**Background**

Small fabrication shops weld brackets and frames in batches and can't find enough welders. They buy from welding-equipment dealers, who deliver a working cell and look after it. We need a mobile collaborative MIG/MAG welding robot cell: a robot arm with its welding equipment on a wheeled welding table. We plan 200 a year.

The maker assembles and tests in house and has turning, milling, sheet-metal and welding shops. Regional suppliers provide castings, forgings, mouldings, pressings, extrusions, printed parts, gears, electronics and coatings.

**Goals**

- Payload 5 kg, working radius 900 mm, 180°/s on each axis.
- Return to a taught point within 0.1 mm.
- Weld long seams at up to 350 A.
- Carry 1,000 N of work at a height of 900 to 1,100 mm.
- Two people can lift off the arm with its mount, 40 kg at most, and use it on steelwork beside the table. Put back, it runs its old programs within 1 mm at full radius.
- Two people can roll the cell through a 1,000 mm gate. It weighs at most 300 kg without work and wire, and stands firmly on an uneven floor.

**Constraints**

- Tool face to ISO 9409-1-50-4-M6.
- The table takes the customers' 16 mm clamping tools on a 100 mm grid.
- Wire comes on S300 spools to ISO 544, up to 15 kg.
- Arm: IP54, 48 V DC, 300 W in a typical program.
- Supplies: 100 to 240 V single-phase for the robot, 400 V 32 A three-phase for welding.
- Welding current must never return through a protective earth.
- People work alongside: ISO 10218 and ISO/TS 15066 apply. The arm must hold its position when power fails.

---

**What the loads ask**

The hardest static case is the arm stretched level. The payload gives 5 × 9.81 × 0.90 = 44 N m at the shoulder. I estimate the links beyond it at 15.7 kg, centred 0.45 m out, which adds 69 N m: 113 in all.

The hardest shock is a stop on the brakes. A 2.4 N m brake behind a 100:1 gear of 0.78 efficiency resists with 2.4 × 100 / 0.78 = 308 N m. That figure sizes the arm's root and its mount.

**Where arm, work and equipment go**

A separate trolley for the welding equipment would leave two things to move and leads across the floor. I put the power source on its cooler, and the control box, on a tray under the table. The wire feeder hangs on the left end.

An arm in the middle of the 1,100 mm table would leave about 305 mm on one side of its base and 400 on the other. With its axis 145 mm from the left end, 710 mm stays clear on one side. The middle of the clamping grid then lies 663 mm from the arm's axis.

**A mount that lets go**

Bolts would hold the arm, but need holes in every piece of steelwork. Three switchable magnets hold 270 kg each on thick steel. If the 10 mm table leaves 1,860 N of that, tipping about two magnets takes 1,860 × 0.285 = 530 N m, against 308. That pull has to be measured.

Magnets hold poorly against turning: at a friction of 0.15, 3 × 1,860 × 0.15 × 0.19 = 159 N m. Two steel locators, 200 mm apart, therefore enter a hole and a slot under the deck and take 308 / 0.2 = 1,540 N each. They also bring the base back. Their 0.05 mm of play allows 0.24 mm either way at full radius, so two settings differ by about 0.5 mm.

**Three sizes of joint**

Six axes let the torch reach a seam at any angle. One joint size throughout would be simpler, but large joints at the wrist add about 2.3 kg each, or 55 N m at the shoulder, which then needs 168. I use two large joints, one medium and three small.

| Axis | Static need | Continuous | Peak |
|---|---|---|---|
| Base | none on a level floor | 129 N m | 200 |
| Shoulder | 113 | 129 | 200 |
| Elbow | 51 | 64 | 107 |
| Wrists | up to 22, with 5 kg at the torch's radius | 30 | 50 |

The shoulder's continuous torque is 1.65 N m × 100 × 0.78; at the elbow the reducer sets the limit. Motors at 3,000 rpm give 180°/s. With 87 N m to spare at peak and an estimated inertia of 10 kg m², the stretched shoulder reaches that speed in 10 × 3.14 / 87 = 0.36 s.

Upper arm and forearm are 76.1 and 60 mm aluminium tubes. In a brake stop the upper tube's bored end sees 308,000 / 14,000 = 22 MPa, or about 24 across its pin holes.

**Inside a joint**

Frameless motor, strain-wave gear, brake and two encoders form a cartridge that enters the housing from its output end. One crossed roller bearing carries the link; its moment rating at 308 N m is to be confirmed with the supplier. A 19-bit encoder on the output resolves 900 × 2π / 2¹⁹ = 0.011 mm at full radius.

The flexspline's screws press it on a diamond-coated shim. With 1.6 times less than full preload, the large one holds 0.5 × 8 × 7.44 kN × 15.9 mm = 473 N m, so its pin only lines up the holes. The output flange is 7075, the bearing clamp and shafts 42CrMo4, the other turned pieces 6061.

**How the pieces are made**

- Housings and elbow fitting: sand-cast A356 with one core and 4 mm walls. At 200 to 600 of each a year, a die would be little used, and milling from solid would cut away most of the block. Only rims, seats, ports and holes are machined.
- Caps: moulded ABS. The rim is slanted, and the mould parts along it; the walls have 1° of draft.
- Bands over the couplings: compression-moulded NBR, 2 % under their groove, so they stay on by tension.
- Flares, foot and flanges: turned, with cross holes drilled in jigs.
- Brackets, collars and hose links: milled from plate or bar.
- Tray, feeder rails, stands and cradle: laser-cut and bent steel.

**Table and cart**

The top is two 10 mm steel plates on a frame of 40 × 40 × 4 tube. The right half has 35 reamed 16 mm holes. A 300 mm strip with three holes in its section, spanning 486 mm, sees 1,000 × 486 / 4 / 4,200 = 29 MPa. Plates are blackened, since paint would insulate the work.

Angle posts are bolted to set the cart square, then welded at the corners against racking. Four castors bear 120 kg each. In use the cart stands on levelling feet, with its wheels 5 mm off the floor.

**Keeping weld current out of the earth**

The work lead makes the whole cart live with return current, while control box, cooler and feeder are earthed. Each is bolted down through 5 mm insulating pads and flanged bushes. A strap joins the table halves, and the torch's plastic body insulates the arm.

**Cables and hoses**

At 350 A on long seams the torch is water-cooled. Its hose runs outside the arm through two acetal rings, where it can be changed without opening a joint. Power and bus cores run inside, through the hollow shafts. The power cores thin from 4 to 1.5 and 1 mm² towards the wrist, with a fuse ahead of each step. The 4 m robot cable hangs over the table's rear edge and passes through nothing, so it can follow the base.

**Assembly and service**

Joints are built on the bench: the splines are meshed first, then the motor enters. Links are coupled from the base outward with radial screws, the harness is fed through joint by joint, and the caps go on last. The cart is built up separately, loaded from its open front, and then receives the arm. A cap and three screws give access to a drive board; the harness draws out once its terminals and plugs are undone.

**Check against the brief**

- 5 kg at 900 mm: radius met, 395 + 377 + 128 = 900 mm; payload shown so far only without the torch hose, 113 N m against 129. With the load's centre at the torch's radius, 245 mm further out, the shoulder needs 125 and the elbow 63 N m, against 129 and 64. The torch hose and its holders aren't in these sums and could use up that margin, so their moments have to be worked out and this case tested. Above 4 N m the shoulder needs a stronger motor, and above 1 N m the elbow a larger reducer.
- 180°/s: met at the motors' 3,000 rpm.
- 0.1 mm repeatability: to be tested.
- 350 A: met by rating, but not yet shown for long seams. Power source and torch are rated for it; the work lead, the table strap and the feeder's welding lead are 95 mm², for about 430 A continuously, where 50 mm² would bear only about 285. The 19 mm welding lead and four lines of 8 mm lie within a 30 mm circle, so the hose package stays at 32 mm. The duty cycles of power source and torch at 350 A, and the cooler's capacity, have to be confirmed with the suppliers. The leads' heating on long seams is to be tested.
- 1,000 N on the table: met, at 29 MPa in the plate and about 70 in the frame, where S235 yields at 235. Height: met, 1,020 mm.
- Arm and mount up to 40 kg: about 33 kg estimated, to be weighed.
- Return within 1 mm: met with clean faces, about 0.5 mm from the locators' play.
- Work on steelwork beside the table: missed. Without locators, a brake stop can turn the base, so clamps must hold it to the steelwork against the brakes' 308 N m, in turning and tipping, and have to be worked out. Speed must also be limited there, out of the scanners' sight; the safe limit is to be tested. The torch hose as fitted, about 2 m long, keeps the base close to the feeder: the torch needs a longer one, with its length worked out and its wire feed tested. A 95 mm² return lead with a clamp, 5 m long, comes with the cell and is plugged into the power source in the work lead's place; it isn't drawn.
- 1,000 mm gate: met, 864 mm from the cooler's filler cap to the hanging robot cable. Whether two people can push the cell easily is to be tested.
- 300 kg: 250 to 270 kg estimated, and about 6 more with the return lead; to be weighed.
- Uneven floor: met, by four levelling feet that can each be let down another 23 mm. Whether the cart could tip when the arm stops on its brakes has to be worked out.
- Tool face: met in hole pattern, recess and outer pilot. The pilot is turned to 63 h8 and drawn at 62.98 mm; the 0.05 mm play of the arm's other pilots would leave it 0.004 mm under. S300 spool: met, with a 50 mm spindle for its 50.5 mm bore. 16 mm grid: met, on the right half of the table.
- IP54: to be tested.
- 48 V: met. 300 W typical: to be tested.
- 400 V supply: met, with 25 A drawn of the 32. 100 to 240 V: met. Full output on 100 V would draw 10 A × 230 / 100 = 23 A, more than the plug's 16 A, so below 2,300 / 16 = 144 V the control box holds its input to 16 A, at the cost of acceleration. On 100 V that leaves 1,600 of the 2,300 W. The motors' joint peaks of 66 A instead of 42 take 2,300 × 66 / 42 = 3,600 W, so they are held back below 3,600 / 16 = 225 V.
- No weld current in earth: met by layout; each cell's insulation is to be tested.
- ISO 10218 and ISO/TS 15066: missed at full speed, where the stretched arm carries 10 × 3.14² / 2 = 49 J and a person may take only a few. Safety scanners on the cart must slow it before anyone comes within reach. Their places, their fields and the slower speed have to be worked out; contact forces and stops to be tested. A screen against the arc's light and an extractor for its fumes have to be chosen too.
- Holding without power: met; the brakes hold 308 N m at the shoulder, 154 at the elbow and 64 at the wrists, against 125, 63 and 22.
- 200 a year: the processes suit it; not costed.

Three points remain. The joints have no hard stops, so the controller must keep the arm off the cart and itself, by safety-rated limits that have to be set and tested. The hose rings limit the elbow to 86° backward, against 160° forward. The shoulder has only 12 % of continuous torque in hand, and 3 % with the full load at the torch's radius, before the hose and its holders are counted; this stays open until their moments are known.

The model below doesn't yet have the scanners, the arc screen, the fume extractor, the clamps for steelwork or the longer torch hose. All five hold up its release.

design.py (build123d, millimetres) builds the pieces and their assembly, and ends with product, the parts list, where each made piece names the folder of its shop programs. Its other words: bodies: what moves as one, the first standing still; joins: how the copies of a body hold; joints: a tree, each at 0 in the pose drawn; couples: gears, screws, belts and cables; cables: drawn only; order: each copy with the way it comes from, and how far; show: about six seconds of the product at work; carries: the load of its use; yearly: how many are made in a year; spec: the ratings, loads, sizes and flows of such a product; drives: what moves each axis; tools: tool points with their payload. Part 1 of 4:

FILE: design.py
"""Mobile MIG/MAG welding cell: a six-axis collaborative arm (5 kg, 900 mm) on a magnetic base, on a wheeled table."""

import math
from functools import cache, partial

from build123d import *


# ---------------------------------------------------------------- screws
PITCH = {2: 0.4, 2.5: 0.45, 3: 0.5, 4: 0.7, 5: 0.8, 6: 1, 8: 1.25, 10: 1.5, 12: 1.75}
TAP_DRILL = {2.5: 2.05, 3: 2.5, 4: 3.3, 5: 4.2, 6: 5, 8: 6.8, 10: 8.5, 12: 10.2}
CLEAR = {2.5: 2.9, 3: 3.4, 4: 4.5, 5: 5.5, 6: 6.6, 8: 9, 12: 14}
HEAD = {2.5: 4.5, 3: 5.5, 4: 7, 5: 8.5, 6: 10, 8: 13, 10: 16}  # ISO 4762
BUTTON = {3: (5.7, 1.65), 4: (7.6, 2.2), 6: (10.5, 3.3), 8: (14, 4.4)}  # ISO 7380
NUT = {6: (10, 5.2, 7), 8: (13, 6.8, 9.2), 12: (18, 10.8, 10.8)}  # flats, hexagon, overall: ISO 7040, and ISO 4032 from M10
WIDE_WASHER = 6.4, 18, 1.6  # ISO 7093, M6
RIVET_NUT_D, RIVET_NUT_HEAD, RIVET_NUT_L, RIVET_NUT_THREAD = 9, 12, 15, 8  # M6, countersunk
SUNK = 2.24  # head of ISO 10642, in diameters
EDGE = 0.5  # lead-in on turned corners
SLIP, CLOSE = 0.05, 0.02  # play of a pilot, and of one that centres a gear, an encoder or the tool, taken off the shaft
PRESS = 0.04  # a grooved pin is this much over the hole that holds it
PIN_FIT = 0.02  # a dowel's hole is reamed this much under to hold it, and this much over to take it
PIN_PLAY = 0.1  # the hole of a pin that only finds the way for screws is drilled this much over
SPLINE_PLAY = 0.2  # a circular spline's pin holes are this much over: its pilot centres it, and its clamped face carries the torque
NIP = 0.1  # an output bearing's outer ring stands this much proud of its seat, more than the 0.075 by which it may be narrow

# ---------------------------------------------------------------- arm
UPPER_ARM, FOREARM = 395, 377  # with 128 from axis 4 to axis 6: 900 working radius
POSE = (-90, -20, 76, -57, -90, 177)  # turn of each housing on its output flange, as drawn
JOINT_GAP = 1  # between a housing's front face and the next link
SHELL, CAP_WALL, CAP_DRAFT, CAP_ROUND = 4, 2.5, 1, 5
GASKET, GASKET_GAP = 3, 2  # foam, squeezed by a third: it follows 0.35 of scatter in the stack under the cap
BAND_DEPTH, BAND_STRETCH, SCREW_SUNK = 1.5, 0.022, 0.2
DOWEL_D, DOWEL_L, DOWEL_IN, DOWEL_Z = 3, 8, 4.5, -4.5  # clocks each coupling
BOARD_T, PILOT_L, BRAKE_SUNK, BRAKE_GRIP, CAP_GRIP = 1.6, 3, 2, 7.5, 2
POST_ANGLE, LEAD_ANGLE = 60, 90  # first of three standoffs; way out of the motor leads
SHIM_T, NOSE_L = 0.15, 6  # the friction shim between output flange and flexspline; the output shaft's nose in the flange
HUB_PIN_D, HUB_PIN_L, HUB_PIN_IN = 2.5, 12, 4  # pressed into the output shaft, it lines up the screw holes of flexspline and flange
CLAMP_AIR = 0.5  # between output flange and bearing clamp, which so bears on the inner ring alone, whatever its width
CROSS_PIN_D, CROSS_PIN_L, CROSS_PIN_Z = 3, 8, 3.5  # two grooved pins through wave generator and rotor shaft
WAVE_PLAY, WAVE_LIP, INNER_SEAL_W = 0.03, 1.2, 3  # the wave generator's seat, and the seal in its hub
READ_GAP, RING_LIP, READER_SUNK, READER_FLANGE, SET_M, SET_L = 0.5, 0.5, 2.5, 2.5, 2, 3  # encoders, and their rings' set screws
RATIO = 100

# One column for each size of joint. z runs from the housing's front face to the cap; the side port points along +x.
JOINT_SIZES = dict(
    name=("Large", "Medium", "Small"),
    d=(115, 104, 84),  # barrel
    port_d=(112, 102, 82),
    port_z=(76, 62, 62),
    port_l=(87, 76, 65),
    top=(148, 132, 122),  # over the cap
    cap_lip=(9, 9, 8),  # the cap's height on the port side
    slant=(19, 20, 23),
    band_w=(11, 11, 9),
    m=(4, 4, 3),  # screws of coupling and retainer
    screws=(10, 10, 8),
    rim=(10, 10, 8),  # depth of the coupling's threads
    recess_d=(108, 97, 78),
    seat_d=(90, 78, 66),  # centres the cartridge
    retainer_pcd=(100, 89, 72),
    retainer_screw=(25, 25, 20),
    roller=((60, 90, 13), (50, 80, 13), (40, 65, 10)),  # crossed roller bearing
    lip_seal=((70, 78, 5), (60, 68, 5), (50, 58, 4)),
    gear=(25, 20, 17),  # strain-wave size
    spline_d=(85, 70, 60),
    spline_w=(10, 7.5, 6.5),
    spline_pilot=(67, 54, 48),
    spline_pcd=(75, 62, 54),
    spline_screw=((4, 25, 12), (3, 20, 12), (3, 16, 8)),  # thread, length, count; class 12.9, M4 to 4.5 N m and M3 to 2
    cup_d=(61, 49, 42),
    cup_l=(24, 21.5, 20),
    boss_d=(40, 32, 27),  # of the flexspline
    boss_bore=(22, 17, 14),
    boss_pcd=(31, 25, 21),
    boss_screw=((5, 30, 8), (4, 30, 8), (3, 25, 8)),  # class 12.9
    shim_grams=(0.8, 0.5, 0.4),
    clamp_screw=((4, 30, 8), (4, 30, 8), (3, 25, 8)),  # they draw the bearing clamp against the inner ring
    case_pin=((4, 12), (3, 12), (3, 8)),  # two from gear case to housing
    spline_pin=((4, 20), (3, 16), (3, 14)),  # two from gear case through circular spline to motor carrier
    case_bore=(83, 71, 60),
    tube=((13, 18), (10, 14), (8, 12)),  # hollow output shaft
    tail=((15, 21, 4), (12, 18, 4), (10, 15, 4)),  # ball bearing between its tail and the encoder reader
    tail_name=("6702", "6701", "6700"),
    wave_hub=(36, 32, 30),
    inner_seal=(24, 20, 16),  # outside of the seal between wave generator and output shaft
    ball=((25, 37, 7), (20, 32, 7), (17, 26, 5)),  # rotor bearings
    ball_name=("6805", "6804", "6803"),
    spring_free=(1.6, 1.5, 1.15),  # height of the three-wave washer that preloads them
    shaft_seal=((32, 4), (26, 4), (23, 3)),
    carrier_d=(89, 76, 64),
    stator_d=(76, 64, 50),
    stator_bore=(46, 40, 32),
    stack=(20, 15, 13),
    winding=((68, 5), (56, 4), (45, 3.5)),  # diameter and overhang
    lead_hole=(10, 10, 8),
    brake_d=(70, 58, 48),
    brake_w=(16, 13, 13),
    rear_z=(104, 93, 81),  # back of the rear flange
    standoff=(30, 25, 25),
    board_d=(90, 90, 70),
    flare=(12, 8, 6),  # cone at the end of a link tube
    wire_d=(3.2, 2.1, 1.8),  # the 48 V cores that leave the board, 4, 1.5 and 1 mm2 in FEP
    fuse_amps=(None, 15, 10),  # on the board, ahead of these cores; the control box's fuse covers the thickest
    lead_d=(2, 1.6, 1.3),  # motor leads, 1.5, 1 and 0.5 mm2 in FEP
    shaft_plug=("lugs", "ferrules", "ferrules"),  # the 48 V cores' ends on the board; they pass the hollow shaft
    port_plug=("lugs", "lugs", "XT30"),
    plug_mouths=((21, 24, 31), (19, 24, 31), (15, 23, 24)),  # from the board's centre: 48 V at the shaft, 48 V at the port, motor
    motor_nm=(1.65, 0.85, 0.38),
    motor_w=(520, 270, 120),
    peak_amps=(20, 11, 5),  # at peak_nm, with a motor efficiency of 0.85
    brake_nm=(2.4, 1.2, 0.5),
    gear_nm=(140, 64, 51),  # the most that the reducer bears on average
    peak_nm=(200, 107, 50),
)
GEAR_EFFICIENCY = 0.78


class Size:
    """One column of JOINT_SIZES, and the stations along the axis that follow from it."""

    def __init__(self, column):
        self.__dict__.update({key: values[column] for key, values in JOINT_SIZES.items()})
        self.port_bore = self.port_d - 12
        self.groove_d = self.port_d - 2 * BAND_DEPTH
        self.band_bore = round(self.groove_d * (1 - BAND_STRETCH), 1)
        self.plug_z = -JOINT_GAP - self.band_w  # the shoulder in the port
        self.radial_z = -JOINT_GAP - self.band_w / 2
        self.radial_screw = 2 * self.m + 4
        self.head_z = self.m + 0.5  # retainer screws bear here
        self.roller_z = self.head_z + 3
        self.roller_end = self.roller_z + self.roller[2]
        self.hub_z = self.roller_z + self.roller[2] / 2  # front of the bearing clamp
        self.seat_z = self.roller_end + 2
        self.collar_z = self.seat_z + 2 * self.m + 1
        self.cup_z = self.roller_end + 2.5
        self.clamp_z = self.cup_z + 3  # flange of the output shaft
        self.clamp_end = self.clamp_z + self.boss_screw[0] + 2
        self.boss_head_z = self.clamp_end - 0.5 - self.boss_screw[1]
        self.spline_z = self.cup_z + self.cup_l
        self.motor_z = self.spline_z + self.spline_w
        self.spline_grip = 1.5 * self.spline_screw[0] + 0.5
        self.spline_head_z = self.motor_z + self.spline_grip - self.spline_screw[1]
        self.wave_z = self.spline_z - 6.5  # the rotor shaft's end, on which the wave generator stops
        self.wave_front = self.wave_z - WAVE_LIP - INNER_SEAL_W - 0.3
        self.nose_end = self.motor_z + 0.5  # of the rotor shaft
        self.flange_z = self.hub_z - CLAMP_AIR  # end of the output flange's bearing seat
        self.hub_end = self.cup_z - SHIM_T  # end of its hub, and back of the bearing clamp
        self.hub_bore = self.boss_bore - 2
        self.hub_pin_z = self.clamp_z + HUB_PIN_IN - HUB_PIN_L
        self.hub_pin_hole = round(self.hub_end - self.hub_pin_z + 1)  # its depth in the output flange
        self.clamp_pcd = self.roller[0] - 2 * self.clamp_screw[0]
        self.clamp_head_z = self.cup_z - 0.5 - self.clamp_screw[1]
        self.journal = self.ball[0] + 0.01  # k5
        self.wave_bore = self.ball[0] - 1
        self.shaft_bore = self.tube[1] + 1  # of the rotor shaft, which nowhere touches the output shaft
        self.seal_z = self.motor_z + 1.5
        self.front_ball_z = self.seal_z + self.shaft_seal[1] + 0.5
        self.stack_z = self.front_ball_z + self.ball[2] + 1
        self.rear_ball_z = self.stack_z + self.stack + 1
        self.spring_z = self.rear_ball_z + self.ball[2]
        self.rotor_bore = self.ball[0] + 2.5
        self.carrier_end = self.rear_z - 4
        self.post_pcd = self.stator_d + 6
        self.brake_pcd = self.brake_d - 7
        self.brake_z = self.rear_z - BRAKE_SUNK
        self.brake_end = self.brake_z + self.brake_w
        self.rotor_end = self.brake_end + 3
        self.reader_z = self.rotor_end + RING_LIP + READ_GAP
        self.reader_end = self.reader_z + self.tail[2]
        self.tail_z = self.reader_z - 0.5  # the tail floats in its bearing
        self.shaft_end = self.reader_end + 4.5
        self.ring_d = self.tail[0] + 19
        self.ring_hub = self.tail[0] + 7
        self.reader_d = self.ring_d + 5
        self.board_z = self.rear_z + self.standoff
        self.board_top = self.board_z + BOARD_T
        self.cap_seat = self.top - 3.4 - CAP_GRIP
        self.cap_post = round(self.cap_seat - self.board_top, 1)
        self.notch_x = self.board_d / 2 - (7 if self.board_d > 80 else 4)
        self.rim_mouth = self.notch_x - 5
        self.rated_nm = min(round(self.motor_nm * RATIO * GEAR_EFFICIENCY), self.gear_nm)
        self.port = Plane((self.port_l + JOINT_GAP, 0, self.port_z), x_dir=(0, 0, 1), z_dir=(1, 0, 0)).location
        tilt = math.radians(self.slant)
        self.rim_plane = Plane((0, 0, self.top - self.cap_lip - self.d / 2 * math.tan(tilt)),
                               x_dir=(math.cos(tilt), 0, math.sin(tilt)), z_dir=(-math.sin(tilt), 0, math.cos(tilt)))


LARGE, MEDIUM, SMALL = Size(0), Size(1), Size(2)
FLAT_DEPTH, TAIL_FLAT, SPRING_GAP, SPLINE_PIN_IN = 0.5, 0.3, 0.7, 3.5
SIGNAL_ANGLE = 250  # way up of the brake's and the encoder's leads
NOTCHES = ((0, 30), (LEAD_ANGLE, 14), (SIGNAL_ANGLE, 22))  # in a drive board's rim: angle and width
# Keyed plugs on the boards: pitch (to the right, looking out of the socket), height of the contacts, and how far the plug stands out of its socket
PLUGS = {"XT30": (-5, 2.6, 7.5), "MR30": (3.5, 2.6, 7.5), "Micro-Fit": (3, 2.2, 7),
         "lugs": (14, 6, 9),  # ring lugs, 10 wide at most, on two 85 A screw terminals
         "ferrules": (3.5, 3, 5)}  # in a 17.5 A terminal block
TERMINAL_HALF, TERMINAL_M = 6.6, {1: 5, -1: 4}  # plus and minus have different screws, so that their lugs can't be swapped
PLUG_Z, BUS_MOUTH, BUS_Y, BRAKE_Y, ENCODER_Y, TOOL_MOUTH = 2.4, 12, 13.5, -6, 3.7, 22  # signal plugs
POWER_ANGLE, BUS_ANGLE, TOOL_PLUG = 200, 295, (9, -2)  # where the cores from a hollow shaft end

UPPER_TUBE, FORE_TUBE = (76.1, 4, 69), (60, 3, 55)  # outside, wall, bored ends
SPIGOT_L, BOND_GAP, FLARE_RIM = 25, 0.1, 2
TUBE_PIN, TUBE_PIN_Z = (4, 6), 12  # two at each end of a link tube clock its flare while the glue sets, and lock it
LABEL_L, LABEL_W, LABEL_DEPTH = 110, 16, 1
ELBOW_OFFSET, ELBOW_REACH = 67, 82  # from joint 3's front face to the forearm's axis, and along it to the coupling
UPPER_SPAN = UPPER_ARM - LARGE.port_l - MEDIUM.port_l - 2 * JOINT_GAP
FORE_SPAN = FOREARM - ELBOW_REACH - SMALL.port_l - JOINT_GAP

FOOT_D, FOOT_H, FOOT_RIM, FOOT_PCD, FOOT_POCKET, FOOT_COVE = 146, 60, 9, 130, 40, 45
FOOT_DOWEL, FOOT_DOWEL_IN, FOOT_DOWEL_PCD, FOOT_DOWEL_ANGLE = 6, 9, 120, 135
SOCKET_ANGLE, SOCKET_R, SOCKET_Z, SOCKET_M, SOCKET_IN, PLUG_END = 45, 55, 26, 25, 9, 70  # the arm's supply socket
INNER_M, INNER_THREAD, INNER_END, FOOT_PLUG_END = 20, 8, 20, 34  # its barrel inside the foot

# Tool face to ISO 9409-1-50-4-M6
TOOL_L, TOOL_PILOT, TOOL_STEP, TOOL_RECESS, TOOL_PCD, TOOL_DOWEL = 42, 63, 3, 31.5, 50, 6
TOOL_FLOOR, TOOL_SIDE_Z, TOOL_BOARD_D, TOOL_BOARD_PCD = -25.5, -19.5, 56, 47
TOOL_THREAD, TOOL_DOWEL_IN, TOOL_BOARD_THREAD = 10.5, 6, 5.5
BUTTON_ANGLE, BUTTON_D, TOOL_SOCKET_ANGLE = 157.5, 10, 247.5

BRACKET_D, BRACKET_T, BRACKET_W, BRACKET_SUNK = 84, 14, 30, 2.5
TORCH_R, TORCH_GRIP, CLAMP_W, CLAMP_L, CLAMP_GAP, CLAMP_SCREWS = 245, 32, 58, 34, 1, 45
BRACKET_HEAD, CLAMP_EAR, CLAMP_THREAD = 4, 20, 14
TORCH_PIN, TORCH_PIN_IN = (4, 12), 8  # in the bracket's saddle: a torch goes in one way only, and can't turn
NECK_D, NECK_L, NECK_BEND, NECK_TURN, NECK_TIP, NOZZLE_D, NOZZLE_L = 16, 145, 22, 150, 28, 21, 68
TORCH_TOP, HOSE_D = 137, 34

COLLAR_WALL, COLLAR_T, EAR_L, EAR_T = 9, 16, 20, 10
LINK_T, LINK_W, TONGUE_W, HOSE_R = 12, 26, 10, 150  # the link's tongue lies between the collar's ears
LINK_PIN, LINK_PIN_STEP, LINK_PIN_HOLE = (4, 20), 9, 6  # through the tongue into both ears, inboard of the screw
RING_D, RING_BORE, RING_T, RING_FLAT, RING_FLARE = 80, 50, 24, 36, 3  # the torch threads through the bore
RING_LUG, RING_STEM, RING_STEM_W, RING_FORK, RING_GAP = 44, 62, 40, 40, 12.1  # its ends and the floor of its fork, from the bore's centre
RING_SCREW_X, RING_SCREW_Y = 51, 7  # two screws lock the ring on its link
HOLDERS = ((97, 220), (67, 96))  # on upper arm and forearm: along the link, turn about it

# ---------------------------------------------------------------- magnetic base
ARM_X, ARM_Y = -405, -130
MAGNET_R, MAGNET_L, MAGNET_W, MAGNET_H, MAGNET_NOSE = 190, 70, 60, 62, 15
MAGNET_SCREW_R, MAGNET_SCREW_Z = (171, 215), 25
LEVER_Z, LEVER_L = 86, 100
SIDE_T, SIDE_H, SIDE_BEND, BASE_H = 6, 56, 10, 60
DECK_T, DECK_R, DECK_BORE = 12, 154, 120
SIDE_SCREWS, SIDE_THREAD = (-90, -30, 30, 90), 11.5
DISC_D, DISC_T, DISC_PCD, DISC_SUNK = 216, 14, 186, 8.5
LOCATOR_X, LOCATOR_Y = -65, 100  # two pegs on the table stand in a hole and a slot under the deck, two of the table's grid pitches apart
LOCATOR_D, LOCATOR_NOSE, LOCATOR_IN, LOCATOR_SLOT, LOCATOR_THREAD, LOCATOR_WASHER = 30, 16, 8, 20, 20, (8.4, 23, 4)
SIDE_R = DECK_R * math.cos(math.radians(60)) + MAGNET_W / 2 * math.sin(math.radians(60))  # the deck's long edges

# ---------------------------------------------------------------- cart
CART_L, CART_W, TRAY_Z, TABLE_Z = 1100, 786, 113, 1020
POST_W, POST_T, POST_BOLT = 40, 4, 22
RAIL_NIB, TABLE_ROUND = 4.5, 7  # the corners of frame and table clear the R6 root of hot-rolled angle to EN 10056-1
INNER_L, INNER_W = CART_L - 2 * POST_T, CART_W - 2 * POST_T
TABLE_T, TABLE_SEAM, GRID, GRID_D, GRID_X, GRID_N = 10, 1, 100, 16, 45, (5, 7)
TABLE_SCREWS = (30, 260, 480)
RAIL, RAIL_WALL, RAIL_ROUND = 40, 4, 5
RAIL_Z = TABLE_Z - TABLE_T - RAIL / 2
POST_H = TABLE_Z - 2 - TRAY_Z
SHEET, TRAY_LIP, TRAY_BOLT_Z = 3, 37, 25
PAD_L, PAD_W, PAD_T, PAD_ROUND, PAD_X, WHEEL_Y = 150, 76, 8, 5, 466, 327
CASTOR_X, CASTOR_PLATE, CASTOR_HOLES, CASTOR_H, WHEEL_D, WHEEL_W, WHEEL_TRAIL = 430, 68, 52, 100, 75, 25, 22
LEVELLER_X, LEVELLER_D, LEVELLER_H = 522, 50, 136
HANDLE_X, HANDLE_Z, HANDLE_Y, HANDLE_D, HANDLE_WALL = 610, 1025, 245, 25, 2
HANDLE_EAR_T, HANDLE_EAR_R = 12, 18
CROSS_Z, CROSS_H, CROSS_LIP, CROSS_SLOT = (500, 868), 72, 24, 36
# Bosses welded under the table, for the work lead and for the two ends of the strap between its halves
BOSSES, BOSS_D, BOSS_L, BOSS_M, BOSS_THREAD = ((295, 310), (70, 150), (-70, 150)), 25, 25, 10, 18
LUG_WASHER = 10.5, 23, 2.5  # conical, DIN 6796: it follows the copper as that settles; drawn pressed flat
LUG_T, LUG_W, LUG_REACH, LUG_D, LUG_L = 5, 26, 24, 19, 38  # their angled cable lugs
# The robot cable, 4 m with a plug at each end, hangs over the table's rear edge at this x; its spare length lies coiled on the tray
ROBOT_CABLE_D, ROBOT_CABLE_X, COIL_AT, COIL_R, COIL_TURNS = 14, -112, (-125, 225), 100, 3
# Leads and hoses of the cell
GLAND_D, GLAND_L, WELDER_GLAND_D = 22, 14, 26
BOX_GLANDS = {"mains": -190, "pendant": -150, "interface": -60}  # x, on the box's back
BOX_GLAND_Z = 250
WELDER_GLANDS = {"interface": (130, 450), "control": (165, 540), "arc": (200, 540), "work": (295, 520), "cooler": (340, 430), "mains": (375, 600)}  # x, z
COOLER_GLANDS = {"flow": (222, 250), "return": (250, 250), "supply": (340, 300)}
BUNDLE_D, BUNDLE_Y, BUNDLE_START, BUNDLE_END_Z = 32, 335, 720, 745  # the hose package from power source to feeder
HANGER_DROP, HANGER_BORE = 27, 36
STOWED = {"Mains plug": (-110, 50, 36, 60), "Welder plug": (5, 90, 62, 150), "Gas union": (250, 312, 17, 24)}  # on the tray: x, y, width, length
SPOOL_BORE = 50.5  # wire spool S300 to ISO 544
FEEDER_Z, FEEDER_BOLT_Y = 438, 72
COOLER_X, COOLER_W, COOLER_H, COOLER_Y = 243, 310, 257, (-328, 280)
COOLER_BOLT_X, COOLER_BOLT_Y = 170, (-270, 230)
WELDER_H, WELDER_Y, BEZEL_W = 492, (-280, 250), 326
# Two ties hold the power source down on the cooler, one at the back on the left and one on the right side
TIE_X, TIE_Y, TIE_L, TIE_H, TIE_ROUND, TIE_SCREWS, TIE_SCREW_Z, TIE_THREAD = -90, -75, 110, 48, 6, 86, 12, 12
# The cart carries welding current, so the earthed control box and cooler are bolted to the tray through insulating pads and bushes
INSULATOR_D, INSULATOR_T, BUSH_HOLE, BUSH_PLAY, BUSH_D, BUSH_T = 40, 5, 9, 0.2, 24, 3
# The feeder's earthed frame is kept off its rails in the same way; its bolts take threadlocker and 8 N m, which the plastic bears
FEEDER_BUSH_HOLE, FEEDER_BUSH_PLAY, FEEDER_BUSH_D = 13, 0.5, 30
FEEDER_WASHER = 8.4, 24, 2  # ISO 7093, M8
UNIT_Z = TRAY_Z + SHEET + INSULATOR_T
BOX_W, BOX_H, BOX_D, BOX_ROUND, BOX_DOOR = 420, 260, 215.7, 30, 12
BOX_X, BOX_Y, BOX_Z = -222, -310, 208
STAND_X, STAND_W, STAND_Y, STAND_L, STAND_FOOT, STAND_TOE, STAND_SCREWS = 152, 40, -210, 180, 32, 11, 110
PENDANT_AT, PENDANT_TILT = (-272, -352, 667), 30
PENDANT_W, PENDANT_H, PENDANT_T, PENDANT_NOTCH = 326, 238, 32, 30
CRADLE_X, CRADLE_W, CRADLE_T, CRADLE_LIP, CRADLE_TOP, CRADLE_ROUND = -257, 200, 4, 24, 80, 6
CRADLE_TAB_Y, CRADLE_TAB_W, CRADLE_TAB_L, CRADLE_SCREWS = 62, 50, 30, (28, 62)
CRADLE_RISE = (RAIL_Z - RAIL / 2 - PENDANT_AT[2]) / math.cos(math.radians(PENDANT_TILT))  # up its slope, to the frame
CRADLE_Y = PENDANT_AT[1] + CRADLE_RISE * math.sin(math.radians(PENDANT_TILT))

BOTTOM = (Align.CENTER, Align.CENTER, Align.MIN)
TOP = (Align.CENTER, Align.CENTER, Align.MAX)


# ================================================================ sketches and tools
def section(*points, edge=EDGE):
    """Half section about z through (diameter, z) points, with a lead-in on each square outside corner."""
    corners = [Vector(d / 2, 0, z) for d, z in points]
    turns = list(zip(corners[-1:] + corners[:-1], corners, corners[1:] + corners[:1]))
    sense = sum(b.cross(c).Y for _, b, c in turns)
    out = []
    for a, b, c in turns:
        before, after = b - a, c - b
        outside = before.normalized().cross(after.normalized()).Y * math.copysign(1, sense) > 0.99
        size = min(edge, 0.6 * min(before.length, after.length))
        if outside and b.X > 0 and size >= 0.25:
            out += [b - before.normalized() * size, b + after.normalized() * size]
        else:
            out.append(b)
    return Face(Wire.make_polygon(out))


def ring(bore, d, z0, z1, edge=EDGE):
    return section((bore, z0), (d, z0), (d, z1), (bore, z1), edge=edge)


def outline(plane, *points):
    """A flat face through (x, y) or (x, y, corner radius) points."""
    with BuildSketch(plane) as sketch:
        with BuildLine():
            Polyline(*[p[:2] for p in points], close=True)
        make_face()
        for p in points:
            if len(p) > 2:
                fillet(sketch.vertices().sort_by_distance((p[0], p[1], 0))[0], p[2])
    return sketch.sketch


def strip(plane, t, radius, *points):
    """Section of a sheet of thickness t, bent at an inside radius, along its middle line."""
    with BuildSketch(plane) as sketch:
        with BuildLine():
            FilletPolyline(*points, radius=radius + t / 2)
        trace(line_width=t)
    return sketch.sketch


def spun(*points):
    return Solid.revolve(section(*points, edge=0), 360, Axis.Z)


def drill_point(d, z):
    return (d, z), (0, z - 0.3 * d)


@cache
def tapped(m, depth):
    """A blind thread, down from z = 0, with the tap drill running on."""
    return spun((0, 0), (m, 0), (m, -depth), (TAP_DRILL[m], -depth), *drill_point(TAP_DRILL[m], -depth - 2.5 * PITCH[m]))


@cache
def reamed(d, depth):
    return spun((0, 0), (d, 0), (d, -depth), (d - 0.2, -depth), *drill_point(d - 0.2, -depth - 0.55))


@cache
def pin_hole(pin, depth):
    return spun((0, 0), (pin + PIN_PLAY, 0), *drill_point(pin + PIN_PLAY, -depth))


@cache
def bored(d, depth):
    return spun((0, 0), (d, 0), (d, -depth), (0, -depth))


@cache
def countersunk(m, depth, sunk=0.1):
    """Seat of an ISO 10642 head whose top lies `sunk` below z = 0."""
    mouth = SUNK * m + 2 * sunk
    return spun((0, 1), (mouth + 2, 1), (CLEAR[m], (CLEAR[m] - mouth) / 2), (CLEAR[m], -depth), (0, -depth))


def circle_of(pcd, count, z, start=0, down=False):
    """Places on a bolt circle; their z points up, or down."""
    return [Rot(0, 0, start + 360 * k / count) * Pos(pcd / 2, 0, z) * Rot(180 * down, 0, 0) for k in range(count)]


def radial(r, z, angle):
    """A place on a round face; its z points outward."""
    return Rot(0, 0, angle) * Pos(r, 0, z) * Rot(0, 90, 0)


def coupling_holes(j, r):
    return [radial(r, j.radial_z, (k + 0.5) * 360 / j.screws) for k in range(j.screws)]


def cut(tool, places):
    """Takes a hole's shape out of the piece being built, at each place."""
    add([tool.moved(place) for place in places], mode=Mode.SUBTRACT)


def brick(xs, ys, zs):
    return Solid.make_box(xs[1] - xs[0], ys[1] - ys[0], zs[1] - zs[0], Plane((xs[0], ys[0], zs[0])))


def rod(d, start, end):
    way = Vector(end) - Vector(start)
    return Solid.make_cylinder(d / 2, way.length, Plane(start, z_dir=way))


# ================================================================ joints: shell
DOWEL_SLOT = DOWEL_D + 0.1, DOWEL_Z - 2  # width and floor


def machine_port(j, place):
    """Cuts a link's open end: bore with shoulder, band groove, screw seats and dowel slot."""
    width, floor = DOWEL_SLOT
    cut(spun((0, j.plug_z), (j.port_bore, j.plug_z), (j.port_bore, -JOINT_GAP - EDGE), (j.port_bore + 2 * EDGE, -JOINT_GAP), (j.groove_d, -JOINT_GAP),
             (j.groove_d, j.plug_z), (j.port_d + 6, j.plug_z), (j.port_d + 6, 2), (0, 2)), [place])
    cut(countersunk(j.m, 6, SCREW_SUNK), [place * hole for hole in coupling_holes(j, j.groove_d / 2)])
    cut(brick((j.port_bore / 2 - 1, j.port_d / 2), (-width / 2, width / 2), (floor, 0)), [place])


def plug_holes(j, blind=False):
    """The threads and the dowel hole of a piece that enters a port."""
    r = (j.port_bore - SLIP) / 2
    cut(tapped(j.m, j.rim) if blind else bored(j.m, j.rim + 2), coupling_holes(j, r))
    cut(reamed(DOWEL_D - PIN_FIT, DOWEL_IN), [radial(r, DOWEL_Z, 0)])


def hub_pins(j, z):
    return circle_of(j.boss_pcd, 1, z, 180 / j.boss_screw[2])


def pin_pair(pcd, screws, z, down=False):
    """Two places between screws that don't lie opposite, so that the pieces go together one way only."""
    return circle_of(pcd, 1, z, 180 / screws, down) + circle_of(pcd, 1, z, 180 - 180 / screws, down)


def spline_pins(j, z, down=False):
    return pin_pair(j.spline_pcd, j.spline_screw[2], z, down)


def case_pins(j, z, down=False):
    return pin_pair(j.retainer_pcd, j.screws, z, down)


def cross_pins(j, r):
    return [radial(r, j.wave_z + CROSS_PIN_Z, angle) for angle in (0, 180)]


@cache
def housing_tee(j, stock=0):
    """Barrel and side port, blended; stock lengthens the three open ends."""
    with BuildPart() as tee:
        add(Solid.make_cylinder(j.d / 2, j.top + 2 * stock, Plane((0, 0, -stock), x_dir=(-1, 0, 0), z_dir=(0, 0, 1))))
        add(Solid.make_cylinder(j.port_d / 2, j.port_l + stock, Plane((0, 0, j.port_z), x_dir=(0, 0, -1), z_dir=(1, 0, 0))))
        fillet(tee.edges().filter_by(GeomType.BSPLINE), 5)
        split(bisect_by=j.rim_plane.offset(stock - GASKET_GAP), keep=Keep.BOTTOM)
    return tee.part


@cache
def housing_room(j, stock=0, past=1):
    """The hollow of the tee; stock stays on the seats, and it runs past the open ends."""
    inner, recess, seat = j.d / 2 - SHELL, j.recess_d / 2 - stock, j.seat_d / 2 - stock
    duct, mouth, shoulder = j.port_d / 2 - SHELL, j.port_bore / 2 - 4, j.port_l - j.band_w
    with BuildPart() as room:
        revolve(outline(Plane((0, 0, j.port_z), x_dir=(1, 0, 0), z_dir=(0, 1, 0)), (0, 0), (0, duct), (shoulder - 7, duct, 3), (shoulder - 4, mouth),
                        (j.port_l + past, mouth), (j.port_l + past, 0)), Axis((0, 0, j.port_z), (1, 0, 0)))
        split(bisect_by=Plane.XY.offset(j.collar_z + 3), keep=Keep.TOP)
        revolve(outline(Plane.XZ.rotated((0, 0, 180)), (0, -past), (recess, -past), (recess, j.seat_z - stock, *[2.5] * bool(stock)), (seat, j.seat_z - stock),
                        (seat, j.collar_z), (inner, j.collar_z + 2, 2.5), (inner, j.top + past), (0, j.top + past)), Axis.Z)
    return room.part


@cache
def make_housing(j):
    with BuildPart() as housing:
        add(housing_tee(j))
        add(housing_room(j), mode=Mode.SUBTRACT)
        for d, z in ((j.recess_d, 0), (j.seat_d, j.seat_z)):
            add(spun((0, z), (d + 2 * EDGE, z), (d, z + EDGE), (0, z + EDGE)), mode=Mode.SUBTRACT)
        cut(bored(j.m, j.collar_z - j.seat_z + 3), circle_of(j.retainer_pcd, j.screws, j.seat_z, down=True))
        cut(bored(j.case_pin[0] + PIN_FIT, j.collar_z - j.seat_z + 3), case_pins(j, j.seat_z, down=True))
        machine_port(j, j.port)
    return housing.part


@cache
def cap_body(j, wall=0):
    """The cap's outside, or with a wall its hollow, running on below the rim."""
    low = j.top - j.cap_lip - j.d * math.tan(math.radians(j.slant))
    lean = 2 * math.tan(math.radians(CAP_DRAFT))
    with BuildPart() as body:
        revolve(section((0, low - 3), (j.d - 2 * wall + 3 * lean, low - 3), (j.d - 2 * wall - (j.top - wall - low) * lean, j.top - wall), (0, j.top - wall), edge=0), Axis.Z)
        fillet(body.edges().filter_by(GeomType.CIRCLE).sort_by(Axis.Z)[-1], CAP_ROUND - wall)
    return body.part


@cache
def cap_boss(j):
    under = j.top - CAP_WALL
    with BuildPart() as boss:
        revolve(outline(Plane.XZ, (0, j.cap_seat), (4.8, j.cap_seat), (4.85, under, 0.65), (6.5, under), (6.5, under + 1), (0, under + 1)), Axis.Z)
    return boss.part


@cache
def cap_hollows(j):
    """The badge recess and the three screw seats."""
    seat = j.cap_seat + CAP_GRIP
    with BuildPart() as screw:
        revolve(outline(Plane.XZ, (0, j.cap_seat), (CLEAR[3] / 2, j.cap_seat), (CLEAR[3] / 2, seat), (3.4, seat, 0.6), (3.5, j.top), (0, j.top)), Axis.Z)
    badge = spun((0, j.top - 0.5), (j.d / 2 - 1, j.top - 0.5), (j.d / 2, j.top), (0, j.top))
    return [badge, *[screw.part.moved(place) for place in circle_of(j.post_pcd, 3, 0, POST_ANGLE)]]


@cache
def make_cap(j):
    with BuildPart() as cap:
        add(cap_body(j))
        add(cap_body(j, CAP_WALL), mode=Mode.SUBTRACT)
        add([cap_boss(j).moved(place) for place in circle_of(j.post_pcd, 3, 0, POST_ANGLE)])
        add(cap_hollows(j), mode=Mode.SUBTRACT)
        split(bisect_by=j.rim_plane, keep=Keep.TOP)
    return cap.part


@cache
def make_gasket(j):
    stretch = 1 / math.cos(math.radians(j.slant))
    with BuildPart() as gasket:
        with BuildSketch():
            Ellipse((j.d / 2 - 0.4) * stretch, j.d / 2 - 0.4)
            Ellipse((j.d / 2 - SHELL) * stretch, j.d / 2 - SHELL, mode=Mode.SUBTRACT)
        extrude(amount=GASKET)
    return gasket.part


@cache
def make_band(j):
    """Covers the coupling's screws and the gap; it is moulded 2 % under its groove."""
    with BuildPart() as band:
        revolve(ring(j.band_bore, j.port_d + 0.6, j.plug_z, -0.4, edge=0), Axis.Z)
    return band.part


# ================================================================ joints: cartridge
def clamp_screws(j, z, down=False):
    return circle_of(j.clamp_pcd, j.clamp_screw[2], z, 180 / j.clamp_screw[2], down)


@cache
def make_output_flange(j):
    """Its hub reaches through the output bearing to the flexspline, so that the whole force of the flexspline's screws lies on the one friction shim."""
    m, _, count = j.boss_screw
    well, mouth, seat = j.boss_pcd + HEAD[m] + 1.5, j.clamp_pcd + HEAD[j.clamp_screw[0]] + 2, j.roller[0] - CLOSE
    floor = j.cup_z - NOSE_L - 0.5
    with BuildPart() as flange:
        revolve(section((mouth, j.plug_z), (j.port_bore - SLIP, j.plug_z), (j.port_bore - SLIP, -JOINT_GAP), (j.lip_seal[0], -JOINT_GAP),
                        (j.lip_seal[0], j.roller_z), (seat, j.roller_z), (seat, j.flange_z), (j.boss_d, j.flange_z), (j.boss_d, j.hub_end),
                        (j.hub_bore, j.hub_end), (j.hub_bore, floor), (j.tube[0], floor), (j.tube[0], j.boss_head_z), (well, j.boss_head_z),
                        (well, j.clamp_head_z), (mouth, j.clamp_head_z), edge=0.3), Axis.Z)
        cut(bored(CLEAR[m], j.hub_end - j.boss_head_z), circle_of(j.boss_pcd, count, j.hub_end))
        cut(bored(CLEAR[j.clamp_screw[0]], j.flange_z - j.clamp_head_z), clamp_screws(j, j.flange_z))
        cut(pin_hole(HUB_PIN_D, j.hub_pin_hole), hub_pins(j, j.hub_end))
        plug_holes(j, blind=True)
    return flange.part


@cache
def make_bearing_clamp(j):
    """Screws of its own draw it against the output bearing's inner ring; it carries no torque of the drive."""
    bore, pilot = j.boss_d + 0.6, j.roller[0] - CLOSE
    with BuildPart() as clamp:
        revolve(section((bore, j.hub_z), (pilot, j.hub_z), (pilot, j.roller_end), (j.roller[0] + 6, j.roller_end),
                        (j.roller[0] + 6, j.hub_end), (bore, j.hub_end), edge=0.3), Axis.Z)
        cut(bored(j.clamp_screw[0], j.hub_end - j.hub_z), clamp_screws(j, j.hub_end))
    return clamp.part


@cache
def make_retainer(j):
    """Clamps the output bearing's outer ring and carries the lip seal."""
    _, seal_d, seal_w = j.lip_seal
    with BuildPart() as retainer:
        revolve(section((seal_d, 0), (seal_d + 6, 0), (seal_d + 6, j.head_z), (j.recess_d - 0.1, j.head_z), (j.recess_d - 0.1, j.roller_z),
                        (seal_d - 2, j.roller_z), (seal_d - 2, seal_w + 0.5), (seal_d, seal_w + 0.5), edge=0.4), Axis.Z)
        cut(bored(CLEAR[j.m], j.roller_z - j.head_z), circle_of(j.retainer_pcd, j.screws, j.roller_z))
    return retainer.part


@cache
def make_gear_case(j):
    m, _, count = j.spline_screw
    with BuildPart() as case:
        revolve(section((j.roller[1], j.roller_z + NIP), (j.recess_d - 0.4, j.roller_z + NIP), (j.recess_d - 0.4, j.seat_z), (j.seat_d - SLIP, j.seat_z),
                        (j.seat_d - SLIP, j.collar_z), (j.seat_d - 1, j.collar_z + 2), (j.seat_d - 1, j.spline_z), (j.spline_pilot, j.spline_z),
                        (j.spline_pilot, j.spline_head_z), (j.case_bore, j.spline_head_z), (j.case_bore, j.roller_end), (j.roller[1], j.roller_end)), Axis.Z)
        cut(bored(CLEAR[j.m], j.seat_z - j.roller_z), circle_of(j.retainer_pcd, j.screws, j.seat_z))
        cut(bored(CLEAR[m], j.spline_z - j.spline_head_z), circle_of(j.spline_pcd, count, j.spline_z))
        cut(bored(j.case_pin[0] - PIN_FIT, j.seat_z - j.roller_z), case_pins(j, j.seat_z))
        cut(bored(j.spline_pin[0] - PIN_FIT, j.spline_z - j.spline_head_z), spline_pins(j, j.spline_z))
    return case.part


def winding_groove(j):
    """Bore, outside and floor of the room for the stator's front winding."""
    return j.ball[1] + 5, j.winding[0] + 1, j.stack_z - j.winding[1] - 1


@cache
def make_motor_carrier(j):
    """Its collar centres it on the circular spline's rim."""
    m, _, count = j.spline_screw
    (boss, groove, floor), collar = winding_groove(j), j.motor_z - PILOT_L
    with BuildPart() as carrier:
        revolve(section((j.spline_pilot, j.motor_z), (j.spline_d, j.motor_z), (j.spline_d, collar), (j.carrier_d, collar),
                        (j.carrier_d, j.carrier_end), (j.stator_d, j.carrier_end),
                        (j.stator_d, j.stack_z), (groove, j.stack_z), (groove, j.stack_z - 1), (j.ball[1], j.stack_z - 1), (j.ball[1], j.front_ball_z),
                        (j.shaft_seal[0], j.front_ball_z), (j.shaft_seal[0], j.seal_z), (j.spline_pilot, j.seal_z), edge=0.4), Axis.Z)
        revolve(ring(boss, groove, floor, j.stack_z - 1, edge=0), Axis.Z, mode=Mode.SUBTRACT)
        cut(tapped(m, j.spline_grip + 2 * PITCH[m]), circle_of(j.spline_pcd, count, j.motor_z, down=True))
        cut(pin_hole(j.spline_pin[0], SPLINE_PIN_IN + 1), spline_pins(j, j.motor_z, down=True))
        cut(tapped(3, 7), circle_of(j.post_pcd, 6, j.carrier_end))
    return carrier.part


def lead_place(j):
    return Rot(0, 0, LEAD_ANGLE) * Pos(j.stator_d / 2 - 1.5, 0, j.rear_z)


@cache
def make_rear_flange(j):
    """Holds the rear bearing, and centres the brake in a recess."""
    pilot, pilot_z, floor = j.stator_d - SLIP, j.carrier_end - PILOT_L, j.spring_z + SPRING_GAP
    with BuildPart() as flange:
        revolve(section((j.ball[1], j.rear_ball_z), (j.ball[1] + 5, j.rear_ball_z), (j.ball[1] + 5, pilot_z), (pilot, pilot_z), (pilot, j.carrier_end),
                        (j.carrier_d, j.carrier_end), (j.carrier_d, j.rear_z), (j.brake_d, j.rear_z), (j.brake_d, j.brake_z), (j.ball[1] - 6, j.brake_z),
                        (j.ball[1] - 6, floor), (j.ball[1], floor), edge=0.3), Axis.Z)
        cut(bored(CLEAR[3], j.rear_z - pilot_z), circle_of(j.post_pcd, 6, j.rear_z))
        cut(bored(3, j.brake_z - pilot_z), circle_of(j.brake_pcd, 3, j.brake_z))
        cut(bored(j.lead_hole, j.rear_z - pilot_z), [lead_place(j)])
    return flange.part


def rotor_flat(j):
    """Height over the axis, start and end of the flat for brake disc and encoder ring."""
    return j.ball[0] / 2 - FLAT_DEPTH, j.brake_z + 1, j.rotor_end


@cache
def make_rotor_shaft(j):
    seat, nose = j.journal, j.wave_bore - WAVE_PLAY
    x, z0, z1 = rotor_flat(j)
    with BuildPart() as shaft:
        revolve(section((j.shaft_bore, j.wave_z), (nose, j.wave_z), (nose, j.nose_end), (seat, j.nose_end), (seat, j.stack_z - 1),
                        (j.rotor_bore, j.stack_z - 1), (j.rotor_bore, j.stack_z + 1), (seat + 5, j.stack_z + 1), (seat + 5, j.stack_z + 3),
                        (j.rotor_bore, j.stack_z + 3), (j.rotor_bore, j.rear_ball_z), (seat, j.rear_ball_z), (seat, j.rotor_end),
                        (j.shaft_bore, j.rotor_end), edge=0.3), Axis.Z)
        add(brick((x, x + 2), (-seat / 2, seat / 2), (z0, z1)), mode=Mode.SUBTRACT)
        cut(bored(CROSS_PIN_D, 4), cross_pins(j, j.wave_bore / 2))
    return shaft.part


def tail_flat(j):
    """Place along x, start and end of the flat for the output encoder's ring."""
    return TAIL_FLAT - j.tail[0] / 2, j.reader_end + 1, j.shaft_end


@cache
def make_output_shaft(j):
    """Clamps the flexspline, takes the wires through the motor and turns the output encoder's ring; its nose centres it in the output flange."""
    m, _, count = j.boss_screw
    (bore, d), tail, nose, pilot = j.tube, j.tail[0] - CLOSE, j.hub_bore - CLOSE, j.boss_bore - CLOSE
    x, z0, z1 = tail_flat(j)
    with BuildPart() as shaft:
        revolve(section((bore, j.cup_z - NOSE_L), (nose, j.cup_z - NOSE_L), (nose, j.cup_z), (pilot, j.cup_z), (pilot, j.clamp_z), (j.boss_d, j.clamp_z),
                        (j.boss_d, j.clamp_end), (d - CLOSE, j.clamp_end), (d - CLOSE, j.tail_z), (tail, j.tail_z), (tail, j.shaft_end),
                        (bore, j.shaft_end), edge=0.3), Axis.Z)
        cut(bored(m, j.clamp_end - j.clamp_z), circle_of(j.boss_pcd, count, j.clamp_end))
        cut(bored(HUB_PIN_D - PIN_FIT, j.clamp_end - j.clamp_z), hub_pins(j, j.clamp_end))
        add(brick((x - 1, x), (-tail / 2, tail / 2), (z0, z1)), mode=Mode.SUBTRACT)
    return shaft.part


def terminal_screws(j):
    """Place and thread of each screw terminal on a drive board."""
    (shaft, port, _), half = j.plug_mouths, PLUGS["lugs"][0] / 2
    return [(place, m) for pole, m in TERMINAL_M.items() for kind, place in (
        (j.shaft_plug, Rot(0, 0, POWER_ANGLE) * Pos(shaft + TERMINAL_HALF, pole * half)), (j.port_plug, Pos(port - TERMINAL_HALF, -pole * half))) if kind == "lugs"]


@cache
def make_drive_board(j):
    with BuildPart() as board:
        with BuildSketch():
            Circle(j.board_d / 2)
            Circle(j.tail[0] / 2, mode=Mode.SUBTRACT)
            for angle, width in NOTCHES:
                with PolarLocations(j.notch_x + width / 2, 1, angle):
                    RectangleRounded(width, width, 1, mode=Mode.SUBTRACT)
            with PolarLocations(j.post_pcd / 2, 3, POST_ANGLE):
                Circle(1.6, mode=Mode.SUBTRACT)
            for place, m in terminal_screws(j):
                with Locations(place):
                    Circle((m + 0.3) / 2, mode=Mode.SUBTRACT)
        extrude(amount=BOARD_T)
    return board.part


# ---------------------------------------------------------------- bought parts of a joint, to catalogue sizes
@cache
def make_ring(bore, d, width, edge=0.4):
    """A bush, a sleeve, a roll or a wave spring; the spring is drawn flat at its fitted height"""
    with BuildPart() as part:
        revolve(ring(bore, d, 0, width, edge), Axis.Z)
    return part.part


@cache
def make_roller_ring(j, outer):
    """The rollers are drawn as one row on the inner ring"""
    bore, d, width = j.roller
    middle, roller = (bore + d) / 2, 0.42 * width + 0.1 * outer
    with BuildPart() as part:
        revolve(ring(middle + 3, d, 0, width, 0.6) if outer else ring(bore, middle - 3, 0, width, 0.6), Axis.Z)
        with BuildSketch(Plane.XZ):
            with Locations((middle / 2, width / 2)):
                Rectangle(roller, roller, rotation=45)
        revolve(axis=Axis.Z, mode=Mode.SUBTRACT if outer else Mode.ADD)
    return part.part


@cache
def make_ball_ring(size, outer):
    """Balls and shields are drawn with the outer ring, as a bead that runs in the inner ring's groove"""
    bore, d, width = size
    race = bore + 0.32 * (d - bore)
    with BuildPart() as part:
        revolve(ring(race + 0.5, d, 0, width, 0.3) if outer else ring(bore, race, 0, width, 0.3), Axis.Z)
        with Locations((0, 0, width / 2)):
            Torus(race / 2 + 0.5, 1.05 - 0.05 * outer, mode=Mode.ADD if outer else Mode.SUBTRACT)
    return part.part


@cache
def make_lip_seal(shaft, d, width):
    """Its rubber jacket is 0.2 over the bore."""
    wall = min(2, (d - shaft) / 3)
    with BuildPart() as seal:
        revolve(section((shaft + 0.75 * wall, 0), (d + 0.2, 0), (d + 0.2, width), (d - wall, width), (d - wall, 1.2), (shaft + 1.5 * wall, 1.2),
                        (shaft + 0.8 * wall, width - 0.5), (shaft - 0.08, width - 0.5), (shaft - 0.08, width - 1), edge=0.3), Axis.Z)
    return seal.part


@cache
def make_circular_spline(j):
    m, _, count = j.spline_screw
    teeth, pilot, rim = j.cup_d + 2.8, j.spline_pilot - CLOSE, j.spline_d - CLOSE
    with BuildPart() as spline:
        revolve(section((teeth, j.spline_z - PILOT_L), (pilot, j.spline_z - PILOT_L), (pilot, j.spline_z), (rim, j.spline_z), (rim, j.motor_z),
                        (teeth, j.motor_z), edge=0.3), Axis.Z)
        cut(bored(CLEAR[m], j.spline_w), circle_of(j.spline_pcd, count, j.motor_z))
        cut(bored(j.spline_pin[0] + SPLINE_PLAY, j.spline_w), spline_pins(j, j.motor_z))
    return spline.part

@cache
def make_flexspline(j):
    m, _, count = j.boss_screw
    web = j.cup_z + 1.2
    with BuildPart() as cup:
        revolve(section((j.boss_bore, j.cup_z), (j.boss_d, j.cup_z), (j.boss_d, web), (j.cup_d + 1.2, web), (j.cup_d + 1.2, j.spline_z - 1),
                        (j.cup_d + 2.4, j.spline_z), (j.cup_d + 2.4, j.motor_z), (j.cup_d, j.motor_z), (j.cup_d, web + 0.8), (j.boss_d, web + 0.8),
                        (j.boss_d, j.clamp_z), (j.boss_bore, j.clamp_z), edge=0.3), Axis.Z)
        cut(bored(CLEAR[m], j.clamp_z - j.cup_z), circle_of(j.boss_pcd, count, j.clamp_z))
        cut(bored(HUB_PIN_D + PIN_PLAY, j.clamp_z - j.cup_z), hub_pins(j, j.clamp_z))
    return cup.part


@cache
def make_friction_shim(j):
    """Diamond-coated foil, friction 0.5. The screws are tightened to 11.9, 7.3 and 4.2 kN; with 1.6 times less, the joint still holds 473, 230 and 111 N m.
    A stop on the brake asks 308, 154 and 64."""
    m, _, count = j.boss_screw
    with BuildPart() as shim:
        revolve(ring(j.boss_bore, j.boss_d, 0, SHIM_T, edge=0), Axis.Z)
        cut(bored(CLEAR[m], SHIM_T), circle_of(j.boss_pcd, count, SHIM_T))
        cut(bored(HUB_PIN_D + PIN_PLAY, SHIM_T), hub_pins(j, SHIM_T))
    return shim.part


@cache
def make_wave_generator(j):
    """Cam and flexible bearing; a lip in its hub stops on the rotor shaft's end and backs the inner seal. The oval cam is drawn round"""
    race, lip = 0.76 * j.cup_d, j.wave_z - WAVE_LIP
    with BuildPart() as cam:
        revolve(section((j.inner_seal, j.wave_front), (j.wave_hub, j.wave_front), (j.wave_hub, j.spline_z), (j.cup_d - 0.4, j.spline_z),
                        (j.cup_d - 0.4, j.motor_z), (j.cup_d - 3, j.motor_z), (j.cup_d - 3, j.motor_z - 1), (race, j.motor_z - 1), (race, j.motor_z),
                        (j.wave_bore, j.motor_z), (j.wave_bore, j.wave_z), (j.shaft_bore, j.wave_z), (j.shaft_bore, lip), (j.inner_seal, lip), edge=0.3), Axis.Z)
        cut(bored(CROSS_PIN_D, CROSS_PIN_L), cross_pins(j, j.wave_hub / 2))
    return cam.part


@cache
def make_stator(j):
    coil, over = j.winding
    d, end = j.stator_d - SLIP, j.stack_z + j.stack
    with BuildPart() as stator:
        revolve(section((j.stator_bore, j.stack_z), (j.stator_bore + 2, j.stack_z), (j.stator_bore + 2, j.stack_z - over), (coil, j.stack_z - over),
                        (coil, j.stack_z), (d, j.stack_z), (d, end), (coil, end), (coil, end + over), (j.stator_bore + 2, end + over),
                        (j.stator_bore + 2, end), (j.stator_bore, end)), Axis.Z)
    return stator.part


@cache
def make_rotor(j):
    bore, end = j.rotor_bore + SLIP, j.stack_z + j.stack
    with BuildPart() as rotor:
        revolve(section((j.ball[0] + 7, j.stack_z), (j.stator_bore - 1, j.stack_z), (j.stator_bore - 1, end), (bore, end), (bore, j.stack_z + 3),
                        (j.ball[0] + 7, j.stack_z + 3)), Axis.Z)
    return rotor.part


@cache
def make_brake(j):
    """Pressure plate, armature and magnet of a spring-applied brake; the recess in its back centres the encoder reader."""
    bore, d, room, floor = j.ball[0] + 7, j.brake_d - CLOSE, j.brake_pcd - 6.6, j.brake_end - READER_SUNK
    with BuildPart() as brake:
        revolve(section((bore, j.brake_z), (d, j.brake_z), (d, j.brake_end), (j.reader_d, j.brake_end), (j.reader_d, floor), (bore, floor),
                        (bore, j.brake_z + 5.2), (room, j.brake_z + 5.2), (room, j.brake_z + 1.8), (bore, j.brake_z + 1.8), edge=0.3), Axis.Z)
        cut(bored(CLEAR[3], j.brake_w), circle_of(j.brake_pcd, 3, j.brake_end))
        cut(bored(6, j.brake_w - BRAKE_GRIP), circle_of(j.brake_pcd, 3, j.brake_end))
        cut(bored(3, 6.5), circle_of(j.brake_pcd, 3, j.brake_end, POST_ANGLE))
    return brake.part


@cache
def make_brake_disc(j):
    seat, end = j.ball[0] + SLIP, j.brake_end - 1
    with BuildPart() as disc:
        revolve(section((0, j.brake_z + 1.2), (seat + 5, j.brake_z + 1.2), (seat + 5, j.brake_z + 2), (j.brake_pcd - 7.6, j.brake_z + 2),
                        (j.brake_pcd - 7.6, j.brake_z + 5), (seat + 5, j.brake_z + 5), (seat + 5, end), (0, end), edge=0.3), Axis.Z)
        with BuildSketch(Plane.XY.offset(j.brake_z)):
            Circle(seat / 2)
            split(bisect_by=Plane.YZ.offset(seat / 2 - FLAT_DEPTH), keep=Keep.BOTTOM)
        extrude(amount=j.brake_w, mode=Mode.SUBTRACT)
    return disc.part


def motor_set_screw(j, r):
    return radial(r, j.rotor_end - 1.4, 0)


def output_set_screw(j, r):
    return radial(r, j.shaft_end - 1.4, 180)


@cache
def make_motor_ring(j):
    """Magnet ring of the motor encoder: its lip stops on the rotor shaft's end, and a set screw bears on the flat."""
    seat, back = j.journal + CLOSE, j.rotor_end + RING_LIP
    with BuildPart() as part:
        revolve(section((seat, j.brake_end), (j.ring_d, j.brake_end), (j.ring_d, back), (j.shaft_bore, back), (j.shaft_bore, j.rotor_end),
                        (seat, j.rotor_end), edge=0.3), Axis.Z)
        cut(bored(SET_M, 7), [motor_set_screw(j, j.ring_d / 2)])
    return part.part


@cache
def make_output_ring(j):
    """Magnet ring of the output encoder, held on the output shaft's end in the same way."""
    face, back = j.reader_end + READ_GAP, j.shaft_end + RING_LIP
    with BuildPart() as part:
        revolve(section((j.tail[0], face), (j.ring_d, face), (j.ring_d, face + 1.2), (j.ring_hub, face + 1.2), (j.ring_hub, back), (j.tube[0], back),
                        (j.tube[0], j.shaft_end), (j.tail[0], j.shaft_end), edge=0.25), Axis.Z)
        cut(bored(SET_M, 4.5), [output_set_screw(j, j.ring_hub / 2)])
    return part.part


@cache
def make_encoder_reader(j):
    """Lies between the two rings and reads each with two opposed heads; it is spigoted in the brake, and the output shaft's tail bearing is bonded into it."""
    spigot, front, flange, seat = j.reader_d - CLOSE, j.brake_end - READER_SUNK + 0.2, j.brake_end + READER_FLANGE, j.tail[1] + CLOSE
    with BuildPart() as reader:
        revolve(section((j.ring_d + 2, front), (spigot, front), (spigot, j.brake_end), (j.brake_d, j.brake_end), (j.brake_d, flange), (j.reader_d, flange),
                        (j.reader_d, j.reader_end), (seat, j.reader_end), (seat, j.reader_z), (j.ring_d + 2, j.reader_z), edge=0.3), Axis.Z)
        cut(bored(CLEAR[3], READER_FLANGE), circle_of(j.brake_pcd, 3, flange, POST_ANGLE))
    return reader.part


@cache
def make_standoff(length, stud):
    """Hexagon 5.5, M3 male and female."""
    with BuildPart() as post:
        with BuildSketch():
            RegularPolygon(2.75, 6, major_radius=False, rotation=30)
        extrude(amount=length)
        Cylinder(1.5, stud, align=TOP)
        cut(bored(3, 6), [Pos(0, 0, length)])
    return post.part


# ================================================================ links
def tube_pins(r, z):
    return [radial(r, z, angle) for angle in (90, 270)]


def flare_pins(j, r):
    return tube_pins(r, FLARE_RIM + j.flare + TUBE_PIN_Z)


def tube_pin_holes(tube, length):
    return tube_pins(tube[0] / 2, TUBE_PIN_Z) + tube_pins(tube[0] / 2, length - TUBE_PIN_Z)


@cache
def make_flare(j, tube):
    """The flared end of a link tube: it plugs into a port, and its spigot is bonded and pinned in the tube."""
    d, _, bore = tube
    neck, hollow = FLARE_RIM + j.flare, j.port_bore - 2 * j.rim
    with BuildPart() as flare:
        revolve(section((hollow, j.plug_z), (j.port_bore - SLIP, j.plug_z), (j.port_bore - SLIP, 0), (j.port_d, 0), (j.port_d, FLARE_RIM), (d, neck),
                        (bore - BOND_GAP, neck), (bore - BOND_GAP, neck + SPIGOT_L), (bore - 6, neck + SPIGOT_L), (bore - 6, neck), (hollow, 0)), Axis.Z)
        plug_holes(j)
        cut(bored(TUBE_PIN[0] - PIN_FIT, 5), flare_pins(j, bore / 2))
    return flare.part


def tube_section(tube, length):
    d, wall, bore = tube
    seat = SPIGOT_L + 1
    return section((bore, 0), (d, 0), (d, length), (bore, length), (bore, length - seat), (d - 2 * wall, length - seat - 1),
                   (d - 2 * wall, seat + 1), (bore, seat))


UPPER_L = UPPER_SPAN - 2 * FLARE_RIM - LARGE.flare - MEDIUM.flare
FORE_L = FORE_SPAN - 2 * (FLARE_RIM + SMALL.flare)


@cache
def make_upper_tube():
    with BuildPart() as tube:
        revolve(tube_section(UPPER_TUBE, UPPER_L).moved(Rot(0, 0, 180)), Axis.Z)
        with BuildSketch(Plane.YZ.offset(UPPER_TUBE[0] / 2 - LABEL_DEPTH)):
            with Locations((0, UPPER_L / 2)):
                SlotOverall(LABEL_L, LABEL_W, rotation=90)
        extrude(amount=2 * LABEL_DEPTH, mode=Mode.SUBTRACT)
        cut(bored(TUBE_PIN[0] + PIN_FIT, 6), tube_pin_holes(UPPER_TUBE, UPPER_L))
    return tube.part


@cache
def make_forearm_tube():
    with BuildPart() as tube:
        revolve(tube_section(FORE_TUBE, FORE_L), Axis.Z)
        cut(bored(TUBE_PIN[0] + PIN_FIT, 6), tube_pin_holes(FORE_TUBE, FORE_L))
    return tube.part


ELBOW_PORT = Plane((ELBOW_REACH, 0, -ELBOW_OFFSET), x_dir=(0, 0, -1), z_dir=(1, 0, 0)).location
ELBOW_WAIST = (24, -48, 40, 44)  # middle section: x, z, tilt, radius


@cache
def elbow_body(wall=0, past=0):
    """The lofted elbow's outside, or with a wall its hollow; both ends can run past their faces."""
    x, z, tilt, waist = ELBOW_WAIST
    ends = [(Location(), MEDIUM), (ELBOW_PORT, SMALL)]
    inset = 7 if wall else 2.5
    with BuildPart() as body:
        with BuildSketch(Plane((0, 0, MEDIUM.plug_z - inset), x_dir=(1, 0, 0), z_dir=(0, 0, -1))):
            Circle((MEDIUM.port_d - 2 * wall) / 2 - 1.5 * bool(wall))
        with BuildSketch(Plane((x, 0, z), x_dir=(math.cos(math.radians(tilt)), 0, math.sin(math.radians(tilt))),
                               z_dir=(math.sin(math.radians(tilt)), 0, -math.cos(math.radians(tilt))))):
            Circle(waist - 1.2 * wall)
        with BuildSketch(Plane((ELBOW_REACH + SMALL.plug_z - inset, 0, -ELBOW_OFFSET), x_dir=(0, 0, 1), z_dir=(1, 0, 0))):
            Circle((SMALL.port_d - 2 * wall) / 2 - 1.5 * bool(wall))
        loft()
        for place, j in ends:
            start = j.plug_z - inset
            if wall:
                duct, neck = j.port_d / 2 - wall - 1.5, j.port_bore / 2 - 4
                profile = outline(Plane.XZ, (0, start), (duct, start), (duct, start + 3, 2.6), (neck, start + 3), (neck, past), (0, past))
                mouth = Solid.revolve(profile.face(), 360, Axis.Z)
            else:
                mouth = spun((0, start), (j.port_d, start), (j.port_d, past - JOINT_GAP), (0, past - JOINT_GAP))
            add(mouth.moved(place * Rot(0, 0, 180 * (j is SMALL))))
    return body.part


@cache
def make_elbow():
    with BuildPart() as elbow:
        add(elbow_body())
        add(elbow_body(SHELL), mode=Mode.SUBTRACT)
        machine_port(MEDIUM, Location())
        machine_port(SMALL, ELBOW_PORT)
    return elbow.part


FOOT_POCKET_R = LARGE.port_d / 2 + 0.5 + FOOT_POCKET / 2
